**Hand-over after visit: air shroud for a 2U server**

The customer builds a four-processor 2U rack server. Fan air slips over the heat sinks and the rear processors run hot. They need a clear plastic air shroud over the board, so that technicians can still see most of it.

- Volume 10,000 a year. Aim: 12 dollars each, tooling included over three years.
- 600 W, 15 K air rise, 35 °C inlet, 70 °C near the heat sinks. Blocked fans reach 100 Pa; the shroud may use 10 Pa.
- 650 g at most. UL 94 V-0, except parts under 2 g.
- In and out without tools once the lid is off. A hand may press 30 N mid-roof; nothing may touch the memory.
- Servers ship with it fitted: 30 g shock.

**Fixed surroundings** (heights above the board; distances downstream and sideways from the midpoint of the fan-wall holes)

- Fan wall: 260 wide, 8 thick, top at 70, two 4 mm through holes 92 apart along its middle.
- Rear ledge: height 71, 375 to 385 downstream, 250 wide.
- Lid: 78 to 80. The shroud must stay located if air lifts it.
- Heat sinks: top at 72, in two rows with a gap from 154 to 304 downstream. Memory in the gap reaches 33.7. The front pair stands 70 apart.
- Sideways room: 165 near side, 140 far side. A narrower board leaves 145 near side and needs a shroud too. Technicians carry side cutters.
- Cables lie 140 to 155 out on the near side, from 60 downstream, and need no air. Some options bring cables out on the far side: an opening 80 long, up to height 35, opened by hand with under 30 N.
- Edge plugs stand 7 high. The board is bare 135 to 150 out on the near side, for 40 beside the fan wall.
- Their 38 x 8 label goes on a side.

We are a general plastics and sheet-metal subcontractor: machining, thermoforming, press work, moulding, die cutting, welding and assembly, with outside toolmakers and the usual fastener, foam, film and label suppliers.

## Design

Heights are above the board. "Near" and "far" are the sides named in the brief. Sizes are in mm.

## What the air and the hands ask

1. **Air.** 600 W at 15 K needs 600 / (1.15 × 1005 × 15) = 0.035 m³/s. Through a mouth of about 270 x 70 that is 1.8 m/s. The flow is modest; the work is to close the easy ways past the fins.

2. **Lift.** 100 Pa under a roof of about 0.11 m² gives 11 N. The shroud weighs 5.3 N, so blocked fans can lift it to the lid. It must stay located there.

## A roof between fins and lid

3. **Height.** The fins end at 72 and the lid starts at 78. The roof takes 73.5 to 76, which leaves 1.5 over the fins and 2 under the lid.

4. **Thickness.** The roof is 2.5 thick. At 3.5 it would be 2.7 times as stiff, but roof and walls would grow from about 455 to 637 g and the whole to about 724 g, over the limit. I keep 2.5 and let a pressed roof come to rest on the heat sinks.

5. **Material and process.** Clear V-0 polycarbonate stands 70 °C and can be moulded with everything that hangs below the roof. A thermoformed or bent sheet needs a cheaper tool, but its vanes and inner panels would have to be cut and bonded on, 10,000 times a year. The price aim decides for one injection moulding.

## Seating with no screw or latch

6. **Three supports.** A stepped lip lies on the fan wall at 70, six ribs under a rear tongue lie on the ledge at 71, and a foot stands on the bare strip of board. The other wall edges stop 8 or more above the board, clear of the plugs. Latches would add parts and a step for the technician; the lid already keeps the shroud from coming out.

7. **Pips.** Two pips, 2.5 across and 92 apart, enter the fan-wall holes. They are 5 long, so at the full 4 of lift 1 is still in the hole.

## Two boards, and cables on both sides

8. **Near side.** A second shell for the narrower board means a second large mould. Instead, one shell has two side lines. Six hanging panels bound the air, and an outer wall encloses the cable lane. The outer wall turns inward by the fans and keeps most of the air out of that lane.

9. **Break line.** A row of roof slots runs over the panels and out into an upright slit in the near wall. For the narrower board, side cutters follow the slots' outer edge through webs 2.5 to 4.2 wide. The outer strip comes off and the panels remain as the wall.

10. **Far side.** Upright slits and roof slots outline four break-away panels. Three of them carry a flap below a level slit at 43. The flaps' bridges are 1 thick and the roof's are 2, so a flap parts first. Hinged doors would need more pieces and could rattle.

## Air for the rear processors

11. **Vanes.** Air in the 70 lane between the front heat sinks would run straight on between the rear ones. Four curved vanes spread it: the centre lines of the two inner vanes run from 48 to about 104 apart. They end at 42, which is 8.3 over the memory. Ending at 39 they would steer a little more air, but with the heat sinks out a press of 30 N would bring the lowest about 0.7 below the memory's top. Each hangs on four bridges 5 wide, under its own slot, so it can be snipped out.

12. **Baffle.** Above the memory there are 40 of open height. A cross baffle fills the upper part, down to 41.7. A moulded rib would be cheap, but rigid above the memory. A separate moulding needs another mould. A loop of 0.5 white V-0 polypropylene sheet yields to a tall part and needs only a cutting die and a form.

13. **Its shape.** The upstream face slopes at 60 degrees and turns the air down; a 15 radius leads it away. Leaving out the memory's own blockage, the speed below is 0.035 / (0.27 × 0.0417) = 3.1 m/s, a velocity head of 5.5 Pa. Taken down to the memory, the baffle would cost 8.5 Pa and leave no room for a sinking roof.

14. **Fixing.** Polypropylene does not weld to polycarbonate, and the closed loop hides the back of the joint. Five bought nylon snap rivets go in from above. Their heads are 1.6 high in recesses 1.8 deep. A pad under each recess keeps its floor at 1.5; without it 0.7 would remain. With two layers of sheet the grip is 2.5, inside the rivet's 2.1 to 3. A bead as high as the pads closes the gap along the baffle.

15. **Heat growth.** Over 50 K the sheet outgrows the roof by about 0.4 at the outer rivets (80 × 10⁻⁶ × 99.5 × 50). The middle roof hole is round and the other four are slots, 3.2 x 4.4.

## What the processes ask

- **Shell:** injection mould, with the core forming the inside, the cavity the roof and its openings, and a slide for each wall. Draft is 1 degree on walls and blades and 3 degrees in the roof's slots and recesses, but 1 in the rivet holes. Blades taper to 1.5. Slots over the blades let the cavity form their top edges.
- **Gate:** near the roof's middle, in a well 1.2 deep, so that its scar stays below the surface. The foot is the farthest point, about 251 + 76 = 327 away, or 131 wall thicknesses.
- **Baffle:** blank and holes on a steel-rule die, then rolled hot round a form. Pins align both rows of holes while the 14 lap is heat-sealed.
- **Bought:** snap rivets (body and pin) and the polyester label.

## Assembly

1. Mould the shell, nip off the sprue and check for warp.
2. Cut, form and seal the baffle.
3. Hold the baffle under the roof, holes in line.
4. Insert the five rivet bodies from above, the middle one first, then press in the pins.
5. Stick the label on the near wall.
6. Try the shroud in a chassis gauge and pack it.

## Check against the brief

| Target | Verdict |
|---|---|
| 12 dollars | Not costed; mould share, material and labour must be summed before release. Served by one shell for both boards, break-aways moulded in, and a baffle without a mould |
| 650 g | Met: 542 g (roof 326, walls 129, panels 50, vanes 22, baffle 15) |
| 165 near, 140 far | Met: 162.7 and 137.1 at the lower edges |
| 145 near, narrower board | Met: 142.3 at the foot |
| Fan wall, rear ledge, lid | Met: seats at 70 and 71, top at 76 |
| Located when lifted | Not shown: 5 - 4 = 1 of pip remains, only 0.4 of it at full width, and warp can use that up. The holes go through, so the pips must be lengthened |
| 15 K rise, 10 Pa | To be tested; 5.5 Pa head under the baffle |
| 70 °C, V-0 | Materials chosen for both, grades still to be named; V-0 to be tested on the 0.5 sheet and on the shell's bridges and ribs under 1.5 thick |
| No tools | No screw or latch; lifts straight out. Grip not shown: 140 - 137.1 = 2.9 is free beside the far wall and 2.5 under the tongue. Try it in the chassis gauge; if fingers find no hold, add a lifting tab |
| 30 N, memory untouched | With heat sinks: to be tested; I estimate 5 left under the vanes. Without them: to be tested too; I estimate that the lowest vane sinks by 6, which leaves 8.3 - 6 = 2.3. The baffle, 8 over the memory, would keep 2 if it sank as far |
| 30 g shock | Not met yet; to be tested once the shroud is held down. The largest panel (11 g) puts about 8 MPa in its bridges, perhaps twice that at the corners, against a yield of 60. The pips fall short: sideways they share 0.542 × 30 × 9.81 = 160 N, and if the shroud has hopped 2 up to the lid, each bends at 80 × 2 / 1.53 = 105 MPa. Foam under the lid, not in the model yet, must hold it down |
| Far opening, 80 long to 35 | Size met: two flaps over 90 long, opening to 43. Force to be tested; estimate 20 N |
| Near-side cables, edge plugs | Met at rest: lane free from 139.8 to 157 out; the lowest tabs clear the plugs by 1. To be tested under the 30 N press |
| View of the board | Met, except under the white baffle, about 38 of 376 in length |
| Label | Met on the full shell. It goes with the outer strip, so a narrower board needs a new one on a panel |

Trade-offs I accept, and what stays open:

- Nothing seals at the board, so some air leaks under the walls.
- An inner panel starts to yield at about 5 N on its lower edge, so the shroud must be gripped by the roof's ends or outer walls.
- With the outer strip cut off, the panels hang on half of each bridge and are weaker still. Open: their bridges must be widened.
- The long flow, which ends in two bridges 1 thick, makes the foot the hardest place to fill. Open: a filling study is due before the mould is cut, and thicker bridges if it falls short.

design.py (build123d, millimetres) builds the pieces and their assembly, and ends with product, the parts list, where each made piece names the folder of its shop programs. Its other words: joins: how the copies of a body hold; flexible: thin and springy; order: each copy with the way it comes from, and how far; stands: false if it is held, hung or bolted down; mounted: what a wall, door or bench holds; part_of: the larger machine; yearly: how many are made in a year; spec: the ratings, loads, sizes and flows of such a product; tools: tool points with their payload.

FILE: design.py
from math import cos, degrees, radians, sin, tan

from build123d import *


# Roof and walls. The height fits inside 2U (88.9); the faces that meet the chassis are its maker's own.
# The air runs along -x: the vanes spread it, then the baffle turns it down. The board lies at z = 0
# Pressed in the middle, the roof comes to rest on the heat sinks (top at z = 72) before vanes or baffle reach the memory (33.7)
HEIGHT = 76
WALL, DRAFT, SLOT_DRAFT = 2.5, 1, 3  # draft of walls, blades and slits; of the openings in the roof
EDGE_R, PLAN_R = 3.6, 6  # between roof and walls; at the walls' bends
OUTLET, INLET = -179.5, 196.5  # the walls' ends
OVERRUN = 30  # of the tunnel past the walls' ends and edges, before it is trimmed
NEAR_Y, BULGE_Y, NECK_Y, FAR_Y, JOG_Y = -149, -151, -130.5, 146.5, 144.5
NEAR_WALL = [(OUTLET - OVERRUN, NEAR_Y), (-35, NEAR_Y), (-27, BULGE_Y), (135, BULGE_Y), (163, NECK_Y), (INLET + OVERRUN, NECK_Y)]
FAR_WALL = [(INLET + OVERRUN, FAR_Y), (42, FAR_Y), (35, JOG_Y), (-30, JOG_Y), (-36, FAR_Y), (OUTLET - OVERRUN, FAR_Y)]
CEILING = HEIGHT - WALL
SHOULDER = HEIGHT - EDGE_R  # where the flat of the walls ends
ROOF, UNDER_ROOF = Plane.XY.offset(HEIGHT), Plane.XY.offset(CEILING)

# Break-away lines: slots in the roof, upright slits and narrow, level ones in the walls, all crossed by bridges
SLIT_W, NARROW_W, BRIDGE_W, TAB_BRIDGE_W = 2.5, 1.6, 2.5, 4
BRIDGE_H, THIN_H = 2, 1  # of the sunk bridges in the roof; of those that hold a flap or tab and part by hand
TIE_W = 1  # of the thin bridges at a flap's sides, which must shear
NEAR_SLIT, NEAR_BRIDGE_Z, WEDGE_TIE_Z = 164.5, 46, 17
NEAR_SLOTS = [(OUTLET - WALL, -178), (-174, -159), (-155.5, -141.5)]
FAR_SLITS, FAR_BRIDGE_Z = (-136, -38.5, 44.5, 77, 170), (50, 66)
FLAP_Z, FLAP_TIE_Z = 43, 26
FAR_SLOT_Y, FAR_BRIDGE_X = (137.5, 140.5), (-125, -98, -50, -31, -23, 53.5, 69, 85, 124, 163)
SEAM_X, SEAM_RUN = -13, 6  # the outlet-side slot runs out at 45 degrees into a narrow upright slit
TAB_DROP = 1.2  # from the wall's lower edge to the middle of a tab's slit
SLIT_LEAD = 2  # of a slit's cut before and behind its wall

# Lower edges of the walls, as (x, z): only the foot reaches the board, the rest clears its plugs and cables
HEM_Z, HEEL_Z, SKIRT_Z, NOTCH_Z, ARCH_Z, LEDGE_Z, TAB_Z = 13, 16, 18, 23, 27, 45, 8
HEEL_X, FOOT_X, TOE_X = -176, 146, 193
FOOT_Y = -143  # the near wall at FOOT_X, where a wedge hangs beside the foot
FAR_EDGE = [(HEEL_X, HEEL_Z), (FAR_SLITS[0], HEEL_Z), (FAR_SLITS[0], HEM_Z), (INLET, HEM_Z)]
NEAR_EDGE = [(HEEL_X, SKIRT_Z), (-43, SKIRT_Z), (-42, NOTCH_Z), (-22, NOTCH_Z), (-21, SKIRT_Z), (120, SKIRT_Z), (127, ARCH_Z),
             (FOOT_X, ARCH_Z), (158, 0), (TOE_X, 0), (TOE_X, LEDGE_Z), (INLET, LEDGE_Z)]
TABS = [(-21, -7), (30, 53.5), (55.5, 79)]
TAB_SLITS = [*[(x0, x1, SKIRT_Z, BULGE_Y, BULGE_Y, 2) for x0, x1 in TABS], (FOOT_X, NEAR_SLIT, ARCH_Z, FOOT_Y, NECK_Y, 1),
             (NEAR_SLIT, TOE_X, HEM_Z, NECK_Y, NECK_Y, 2)]  # from x, to x, under z, the wall's outermost and innermost y, bridges

# Lip at the inlet, tongue at the outlet, marking panel
LANE_Y = 10.5  # middle of ribs, pips and marking panel
TONGUE_X, TONGUE_Y, TONGUE_R = -190, (-113, 141.5), 2
RIB_X, RIB_FIRST, RIB_PITCH, RIB_COUNT, RIB_L, RIB_W = -183, 55.5, 22, 3, 12.5, 1.4
STEP_X, STEP_DROP, STEP_ANGLE, STEP_R = 187, 3.5, 60, 3
PIP_X, PIP_SPAN, PIP_D = 194, 92, 2.5
RIB_H, RIB_DRAFT, ROOT_R = 2.5, 2, 0.6
PIP_H = 5  # the pips stay in the fan wall when the air lifts the roof to the lid, 2 to 4 above it
MARK_X, MARK_SIZE, MARK_R, MARK_DEPTH = -22.5, (39, 60), 3, 0.3
SPRUE_X, WELL_D = -15, 9
WELL_H = 1.2  # the gate's scar lies below the roof's top

# Vanes and inner panels: blades that hang on bridges under a slot in the roof, where they can be snipped out
BLADE_TIP = 1.5  # a blade's lower edge: the thinnest wall that is V0
BLADE_GAP, END_DRAFT = 0.4, 1.5  # between a blade's end and its slot's; of a blade's ends
SLOT_W = 4.4  # wider than the root of the deepest blade with its draft
VANE_X, VANE_Z = -53, 42
VANES = [[(VANE_X, 70.5), (-26, 69.5), (-2, 66), (14, 58.5)], [(VANE_X, 58.5), (-25, 56.5), (-2, 50), (14, 38.5)],
         [(VANE_X, -45), (-28, -43.5), (-3, -31.5), (13, -9.5)], [(VANE_X, -70), (-25, -64.5), (-3, -45.5), (13, -23.5)]]
VANE_BRIDGES, VANE_BRIDGE_W = 4, 5  # wide, since they flex with the roof
PANEL_Y, PANEL_GAP, PANEL_BRIDGE = -127.5, 5, 9
PANEL_X = (-141, -99, -54, -9, 41, 91, 156.5)  # middles of the gaps
PANELS = [(a + PANEL_GAP / 2, b - PANEL_GAP / 2) for a, b in zip(PANEL_X, PANEL_X[1:])]

# Baffle: a loop of sheet whose ends overlap under the roof and are sealed to each other
BAFFLE_L, CURVE_X = 254, -12  # the curve starts so far from the rivets
SHEET, LAP_GAP = 0.5, 0.02
LAP_IN, LAP_OUT = 5, 9  # from the rivets to the inner end; to the outer end
LOOP_R, FOLD_R = 15, 4.5  # in the middle of the sheet
RAMP = radians(60)  # the slope of the face that turns the air down
RAMP_L = (SHEET + LAP_GAP + (LOOP_R - FOLD_R) * (1 + cos(RAMP))) / sin(RAMP)
FOLD_X = CURVE_X + (LOOP_R - FOLD_R) * sin(RAMP) + RAMP_L * cos(RAMP)
LOOP = [(LAP_IN - CURVE_X, LOOP_R, 180 + degrees(RAMP)), (RAMP_L, FOLD_R, 180 - degrees(RAMP))]  # flat, radius, angle

# Rivets and label
ROW_X, ROW_Y, RIVET_Y = -65, 6.5, (-99.5, -48, 0, 48, 99.5)
SEAT_D, HEAD_D, HEAD_H, HEAD_R = 10.5, 6.4, 1.6, 0.8
SEAT_H, PAD_D, PAD_H, PAD_TAPER = 1.8, 13, 0.8, 45  # a pad under each seat carries its floor
BEAD_X = -8  # from the rivets to a bead, as high as the pads, that seals on the baffle
HOLE_D, EYE_L = 3.2, 4.4  # the baffle's holes are round; the roof's outer four are long, for scatter and heat
SHANK_D, SHANK_L, SPREAD_D, PIN_D, PIN_L = 3, 4.5, 4.2, 1.6, 6  # stock snap rivet: hole 3.1 to 3.2, grip 2.1 to 3
FLANGE_H, SPLIT_W = 0.6, 0.5  # of its body, under the pin's head; between its four legs
SEATS = [(ROW_X, ROW_Y + y) for y in RIVET_Y]
GRIP = WALL + PAD_H - SEAT_H + 2 * SHEET + LAP_GAP
LABEL_X, LABEL_Z, LABEL_SIZE, LABEL_R = -151, 29, (38, 8), 0.8
LABEL_T = 0.2


def span(x0, x1, y, width, mode=Mode.ADD):
    """A sketch rectangle from x0 to x1, centred on y."""
    with Locations(((x0 + x1) / 2, y)):
        Rectangle(x1 - x0, width, mode=mode)


def sunk(sketch, plane, depth, angle):
    """Each face of the sketch, sunk below its plane and narrowing by that draft."""
    prisms = [Solid.extrude(face, -plane.z_dir * depth) for face in sketch.sketch.faces()]
    return [prism.draft(prism.faces().filter_by(plane, reverse=True), plane, -angle) for prism in prisms]


def blade_root(z):
    """The thickness, at the ceiling, of a blade that reaches down to z."""
    return BLADE_TIP + 2 * (CEILING - z) * tan(radians(DRAFT))


def tunnel(inset):
    """All that lies under roof and lip and between the walls, inset from their outer faces."""
    with BuildSketch(ROOF) as plan:
        Polygon(*NEAR_WALL, *FAR_WALL, align=None)
        fillet(plan.vertices().filter_by_position(Axis.X, OUTLET, INLET), PLAN_R)
        offset(amount=-inset, kind=Kind.INTERSECTION)
    levels = []
    for drop in (0, STEP_DROP):
        with BuildPart() as level:
            extrude(plan.sketch, HEIGHT + OVERRUN, dir=(0, 0, -1))
            draft(level.faces().filter_by(Axis.Z, reverse=True), ROOF, DRAFT)
            split(bisect_by=ROOF.offset(-drop - inset), keep=Keep.BOTTOM)
            fillet(level.edges().group_by(Axis.Z)[-1].filter_by(Axis.Y, reverse=True), EDGE_R - inset)
        levels.append(level.part)
    with BuildPart() as room:
        add(levels[0])
        split(bisect_by=Plane((STEP_X, 0, HEIGHT)).rotated((0, STEP_ANGLE, 0)).offset(-inset), keep=Keep.BOTTOM)
        fillet(room.edges().group_by(Axis.Z)[-1].sort_by(Axis.X)[-1], STEP_R - inset)
        add(levels[1])
    return room.part


def wall_outline():
    """What stays of each wall, as seen from its side."""
    with BuildPart() as outline:
        for edge, tabs, reach in ((FAR_EDGE, [], -FAR_Y - OVERRUN), (NEAR_EDGE, TABS, OVERRUN - BULGE_Y)):
            with BuildSketch(Plane.XZ):
                Polygon(*edge, (INLET, HEIGHT + OVERRUN), (OUTLET, HEIGHT + OVERRUN), (OUTLET, SHOULDER), align=None)
                for x0, x1 in tabs:
                    span(x0, x1, (TAB_Z + SKIRT_Z) / 2, SKIRT_Z - TAB_Z)
            extrude(amount=reach)
    return outline.part


def wall_cuts():
    """The slits in the walls, less their bridges. The bridges of flaps and tabs are thinned from outside, so that they part first."""
    far, neck, depth = Plane.XZ.offset(-FAR_Y - SLIT_LEAD), Plane.XZ.offset(SLIT_LEAD - NECK_Y), WALL + 2 * SLIT_LEAD
    with BuildPart() as cuts:
        for through in (False, True):
            # Far wall: panels between upright slits, all but the narrow one at the seam with a flap below a level one
            with BuildSketch(far) as slits:
                for x, width in [(x, SLIT_W) for x in FAR_SLITS] + [(SEAM_X, NARROW_W)]:
                    span(x - width / 2, x + width / 2, 0, 2 * HEIGHT)
                span(FAR_SLITS[0], FAR_SLITS[1], FLAP_Z, NARROW_W)
                span(FAR_SLITS[2], FAR_SLITS[4], FLAP_Z, NARROW_W)
                for z in FAR_BRIDGE_Z:
                    span(OUTLET, INLET, z, BRIDGE_W, Mode.SUBTRACT)
                if through:
                    span(OUTLET, INLET, FLAP_TIE_Z, TIE_W, Mode.SUBTRACT)
                    with Locations(*[(x, FLAP_Z) for x in FAR_BRIDGE_X]):
                        Rectangle(BRIDGE_W, SLIT_W, mode=Mode.SUBTRACT)
            steel = sunk(slits, far.reverse(), depth + FAR_Y - JOG_Y, DRAFT)

            # Near wall: the upright slit, and level ones over the tabs, the foot and the wedge beside it
            with BuildSketch(neck) as slits:
                span(NEAR_SLIT - SLIT_W / 2, NEAR_SLIT + SLIT_W / 2, 0, 2 * HEIGHT)
                span(FOOT_X, INLET, NEAR_BRIDGE_Z, BRIDGE_W, Mode.SUBTRACT)
                if through:
                    span(FOOT_X, INLET, WEDGE_TIE_Z, TIE_W, Mode.SUBTRACT)
            steel += sunk(slits, neck, depth, DRAFT)
            for x0, x1, z, y0, y1, count in TAB_SLITS:
                near = Plane.XZ.offset(SLIT_LEAD - y0)
                with BuildSketch(near) as slits:
                    span(x0 - NARROW_W / 2, x1 + NARROW_W / 2, z - TAB_DROP, NARROW_W)
                    if through:
                        with Locations(((x0 + x1) / 2, z)), GridLocations((x1 - x0) / count, 0, count, 1):
                            Rectangle(TAB_BRIDGE_W, HEIGHT, mode=Mode.SUBTRACT)
                steel += sunk(slits, near, depth + y1 - y0, DRAFT)
            add(steel)
            if not through:
                add(tunnel(WALL - THIN_H), mode=Mode.SUBTRACT)
        split(bisect_by=Plane.XY.offset(SHOULDER), keep=Keep.BOTTOM)
    return cuts.part


def vane(points):
    """A vane, and the slot over it less its bridges."""
    with BuildLine(UNDER_ROOF) as line:
        Spline(*points)
    path = line.edge()
    across = Plane(path @ 0, x_dir=(path % 0).cross(ROOF.z_dir), z_dir=path % 0)
    ends = ((path @ 0, path % 0), (path @ 1, -(path % 1)))
    with BuildPart() as blade:
        with BuildSketch(across):
            Trapezoid(blade_root(VANE_Z), CEILING - VANE_Z, 90 - DRAFT, align=(Align.CENTER, Align.MIN))
        sweep(path=path)
        for end, inward in ends:
            split(bisect_by=Plane(end + inward * 2 * BLADE_GAP, z_dir=inward + (0, 0, tan(radians(END_DRAFT)))))
    with BuildPart() as slot:
        with BuildSketch(across):
            Trapezoid(SLOT_W, WALL, 90 - SLOT_DRAFT, align=(Align.CENTER, Align.MAX))
        sweep(path=path)
        for end, inward in ends:
            split(bisect_by=Plane(end + inward * BLADE_GAP, z_dir=inward + (0, 0, tan(radians(SLOT_DRAFT)))))
        with BuildSketch(*[Plane(path @ u, x_dir=path % u) for u in ((i + 0.5) / VANE_BRIDGES for i in range(VANE_BRIDGES))]):
            Rectangle(VANE_BRIDGE_W, 2 * SLOT_W)
        extrude(amount=BRIDGE_H, taper=SLOT_DRAFT, mode=Mode.SUBTRACT)
    return blade.part, slot.part


def recesses(spots, d, depth):
    """Round recesses in the roof."""
    with BuildPart() as cuts:
        with BuildSketch(ROOF), Locations(*spots):
            Circle(d / 2)
        extrude(amount=-depth, taper=SLOT_DRAFT)
        fillet(cuts.edges().group_by(Axis.Z)[0], ROOT_R)
    return cuts.part


def panels():
    """The inner panels."""
    with BuildPart() as row:
        for x0, x1 in PANELS:
            for z, thickness in ((CEILING, blade_root(HEM_Z)), (HEM_Z, BLADE_TIP)):
                with BuildSketch(Plane.XY.offset(z)):
                    end = (CEILING - z) * tan(radians(END_DRAFT))
                    span(x0 + end, x1 - end, PANEL_Y, thickness)
            loft(ruled=True)
    return row.part


def make_shell():
    blades, vane_slots = zip(*map(vane, VANES))
    with BuildPart() as shell:
        add(tunnel(0))
        add(tunnel(WALL), mode=Mode.SUBTRACT)
        add(wall_outline(), mode=Mode.INTERSECT)

        # Tongue and its ribs
        with BuildSketch(ROOF) as tongue:
            span(TONGUE_X, OUTLET, sum(TONGUE_Y) / 2, TONGUE_Y[1] - TONGUE_Y[0])
            fillet(tongue.vertices().group_by(Axis.X)[0], TONGUE_R)
        extrude(amount=-WALL)
        with BuildSketch(UNDER_ROOF, mode=Mode.PRIVATE) as ribs:
            with Locations(*[(RIB_X, LANE_Y + side * (RIB_FIRST + i * RIB_PITCH)) for side in (-1, 1) for i in range(RIB_COUNT)]):
                Rectangle(RIB_L, RIB_W)
        add(sunk(ribs, UNDER_ROOF, RIB_H, RIB_DRAFT))
        fillet(shell.edges(Select.LAST).group_by(Axis.Z)[-1], ROOT_R)

        # Pips under the lip
        with BuildSketch(UNDER_ROOF.offset(-STEP_DROP)):
            with Locations((PIP_X, LANE_Y - PIP_SPAN / 2), (PIP_X, LANE_Y + PIP_SPAN / 2)):
                Circle(PIP_D / 2)
        extrude(amount=-PIP_H, taper=RIB_DRAFT)
        fillet(shell.edges(Select.LAST).filter_by(GeomType.CIRCLE), ROOT_R)

        # Pads under the rivet seats and the gate, and the bead along the baffle
        with BuildSketch(UNDER_ROOF), Locations(*SEATS, (SPRUE_X, LANE_Y)):
            Circle(PAD_D / 2)
        extrude(amount=-PAD_H, taper=PAD_TAPER)
        with BuildSketch(UNDER_ROOF) as bead, Locations((ROW_X + BEAD_X, ROW_Y)):
            Rectangle(RIB_W, BAFFLE_L)
        add(sunk(bead, UNDER_ROOF, PAD_H, RIB_DRAFT))

        # Rivet seats and their holes, the gate's well and the marking panel round it
        add([recesses(SEATS, SEAT_D, SEAT_H), recesses([(SPRUE_X, LANE_Y)], WELL_D, WELL_H)], mode=Mode.SUBTRACT)
        with BuildSketch(ROOF.offset(-SEAT_H)) as eyes:
            for y in RIVET_Y:
                with Locations((ROW_X, ROW_Y + y)):
                    SlotOverall(EYE_L if y else HOLE_D, HOLE_D, rotation=90)
        with BuildSketch(ROOF) as mark, Locations((MARK_X, LANE_Y)):
            RectangleRounded(*MARK_SIZE, MARK_R)
        add(sunk(eyes, ROOF.offset(-SEAT_H), WALL, DRAFT) + sunk(mark, ROOF, MARK_DEPTH, SLOT_DRAFT), mode=Mode.SUBTRACT)

        # Slots in the roof along the far wall, with sunk bridges
        (left, right), out = FAR_SLOT_Y, FAR_Y + SLIT_LEAD
        for depth, bridges in ((WALL - BRIDGE_H, ()), (EDGE_R, FAR_BRIDGE_X)):
            with BuildSketch(ROOF) as slots:
                with BuildLine():
                    FilletPolyline((FAR_SLITS[0], out), (FAR_SLITS[0], left), (SEAM_X - SEAM_RUN, left),
                                   (SEAM_X - SEAM_RUN + out - left, out), radius=SLIT_W)
                    FilletPolyline((FAR_SLITS[2], out), (FAR_SLITS[2], right), (FAR_SLITS[4], right), (FAR_SLITS[4], out), radius=SLIT_W)
                    Line((FAR_SLITS[1], out), (FAR_SLITS[1], left))
                    Line((FAR_SLITS[3], out), (FAR_SLITS[3], right))
                trace(line_width=SLIT_W)
                for x in bridges:
                    span(x - BRIDGE_W / 2, x + BRIDGE_W / 2, left, OVERRUN, Mode.SUBTRACT)
            add(sunk(slots, ROOF, depth, SLOT_DRAFT), mode=Mode.SUBTRACT)

        # Slots over the inner panels, curving out into the near wall's slit
        with BuildSketch(ROOF) as slots:
            for x0, x1 in NEAR_SLOTS + [(x0 - BLADE_GAP, x1 + BLADE_GAP) for x0, x1 in PANELS]:
                span(x0, x1, PANEL_Y, SLOT_W)
            with BuildLine():
                FilletPolyline((PANELS[-1][1] + BLADE_GAP + BRIDGE_W, PANEL_Y), (NEAR_SLIT, PANEL_Y), (NEAR_SLIT, NECK_Y - WALL), radius=SLIT_W)
            trace(line_width=SLIT_W)
            with Locations(*[(x, PANEL_Y) for x0, x1 in PANELS for x in (x0 + PANEL_BRIDGE, x1 - PANEL_BRIDGE)]):
                Rectangle(BRIDGE_W, SLOT_W, mode=Mode.SUBTRACT)
        add([*sunk(slots, ROOF, EDGE_R, SLOT_DRAFT), *vane_slots], mode=Mode.SUBTRACT)

        # Slits in the walls; vanes and inner panels
        add(wall_cuts(), mode=Mode.SUBTRACT)
        add([*blades, panels()])
    return shell.part


def make_baffle():
    """The origin is the middle rivet hole, on the face that lies against the roof's pads and bead."""
    with BuildPart() as baffle:
        with BuildSketch(Plane.XZ):
            with BuildLine():
                at, way = Vector(LAP_IN, -1.5 * SHEET - LAP_GAP), Vector(-1, 0)
                for flat, radius, angle in LOOP:
                    Line(at, at + way * flat)
                    bend = JernArc(at + way * flat, way, radius, angle)
                    at, way = bend @ 1, bend % 1
                Line(at, (-LAP_OUT, at.Y))
            trace(line_width=SHEET)
        extrude(amount=BAFFLE_L / 2, both=True)
        with BuildSketch(), Locations(*[(0, y) for y in RIVET_Y]):
            Circle(HOLE_D / 2)
        extrude(amount=-3 * SHEET, mode=Mode.SUBTRACT)
    return baffle.part


def make_rivet_body():
    """The body of a bought snap rivet, with its legs spread. The origin is under its flange."""
    with BuildPart() as body:
        with BuildSketch(Plane.XZ):
            Polygon((PIN_D / 2, FLANGE_H), (PIN_D / 2, -SHANK_L), (SHANK_D / 2, -SHANK_L), (SPREAD_D / 2, -GRIP), (SHANK_D / 2, -GRIP),
                    (SHANK_D / 2, 0), (HEAD_D / 2, 0), (HEAD_D / 2, FLANGE_H), align=None)
        revolve(axis=Axis.Z)
        with PolarLocations(0, 2, angular_range=180):
            Box(SPLIT_W, HEAD_D, SHANK_L, align=(Align.CENTER, Align.CENTER, Align.MAX), mode=Mode.SUBTRACT)
    return body.part


def make_rivet_pin():
    """The rivet's pin, pressed home. The origin is the body's."""
    with BuildPart() as pin:
        with BuildSketch(Plane.XY.offset(FLANGE_H)):
            Circle(HEAD_D / 2)
        extrude(amount=HEAD_H - FLANGE_H)
        fillet(pin.edges().sort_by(Axis.Z)[-1], HEAD_R)
        with BuildSketch(Plane.XY.offset(FLANGE_H)):
            Circle(PIN_D / 2)
        extrude(amount=-FLANGE_H - PIN_L)
    return pin.part


def make_label():
    with BuildPart() as label:
        with BuildSketch():
            RectangleRounded(*LABEL_SIZE, LABEL_R)
        extrude(amount=LABEL_T)
    return label.part


if __name__ == "__main__":
    shell, baffle, body, pin, label = make_shell(), make_baffle(), make_rivet_body(), make_rivet_pin(), make_label()
    seats = [Location((x, y, HEIGHT - SEAT_H)) for x, y in SEATS]
    assembly = Compound(children=[
        Location((0, 0, 0)) * shell,  # Shell-1
        Location((ROW_X, ROW_Y, CEILING - PAD_H)) * baffle,  # Baffle-1
        *[seat * body for seat in seats],  # Rivet body
        *[seat * pin for seat in seats],  # Rivet pin
        Location((LABEL_X, NEAR_Y - (HEIGHT - LABEL_Z) * tan(radians(DRAFT)), LABEL_Z), (90 - DRAFT, 0, 0)) * label,  # Label-1
    ])

BODIES, PINS = ([f"Rivet {part}-{i + 1}" for i in range(len(RIVET_Y))] for part in ("body", "pin"))
RIVET = {"bought": "nylon snap rivet 3 x 4.5, hole 3.1 to 3.2, grip 2.1 to 3", "material": "PA6", "finish": "black plastic", "grams": 0.05}

product = {
    "name": "Clear air shroud for a 2U server",
    "yearly": 10000,
    "pieces": {
        "Shell": {"folder": "shell", "material": "PC V0", "finish": "clear"},
        "Baffle": {"folder": "baffle", "material": "PP V0", "finish": "white plastic"},
        "Label": {"bought": "self-adhesive polyester label 38 x 8, from a roll", "material": "PET", "finish": "grey plastic", "grams": 0.1},
        "Rivet body": {**RIVET, "flexible": True},
        "Rivet pin": RIVET,
    },
    "joins": [*[[body, "Baffle-1", "snap"] for body in BODIES], *[[pin, body, "press"] for pin, body in zip(PINS, BODIES)],
              ["Label-1", "Shell-1", "glue"]],
    "order": [
        {"put": ["Shell-1"]},
        {"put": ["Baffle-1"], "from": [0, 0, -1], "travel": HEIGHT},
        {"put": BODIES, "from": [0, 0, 1], "travel": 15},
        {"put": PINS, "from": [0, 0, 1], "travel": 15},
        {"put": ["Label-1"], "from": [0, -1, 0], "travel": 10},
    ],
    "stands": False, "mounted": ["Shell-1"], "part_of": "2U rack server",
    "spec": {
        "size": [INLET - TONGUE_X, round(FAR_Y - BULGE_Y + (2 * HEIGHT - HEM_Z - TAB_Z) * tan(radians(DRAFT))), HEIGHT], "grams": 542,
        "swap": {"pull": [0, 0, 1], "grip": "Shell-1", "tools": False},  # once the lid is off it lifts out by its roof's ends
        "air": {"in": [1, 0, 0], "watts": 600, "rise": 15, "inlet": 35},
        "loads": [{"on": "Shell-1", "newtons": 30, "way": [0, 0, -1], "at": [SPRUE_X, LANE_Y, HEIGHT]},  # a hand seats it
                  {"on": "Baffle-1", "newtons": 1, "way": [-1, 0, 0]}],  # 100 Pa of air
    },
}
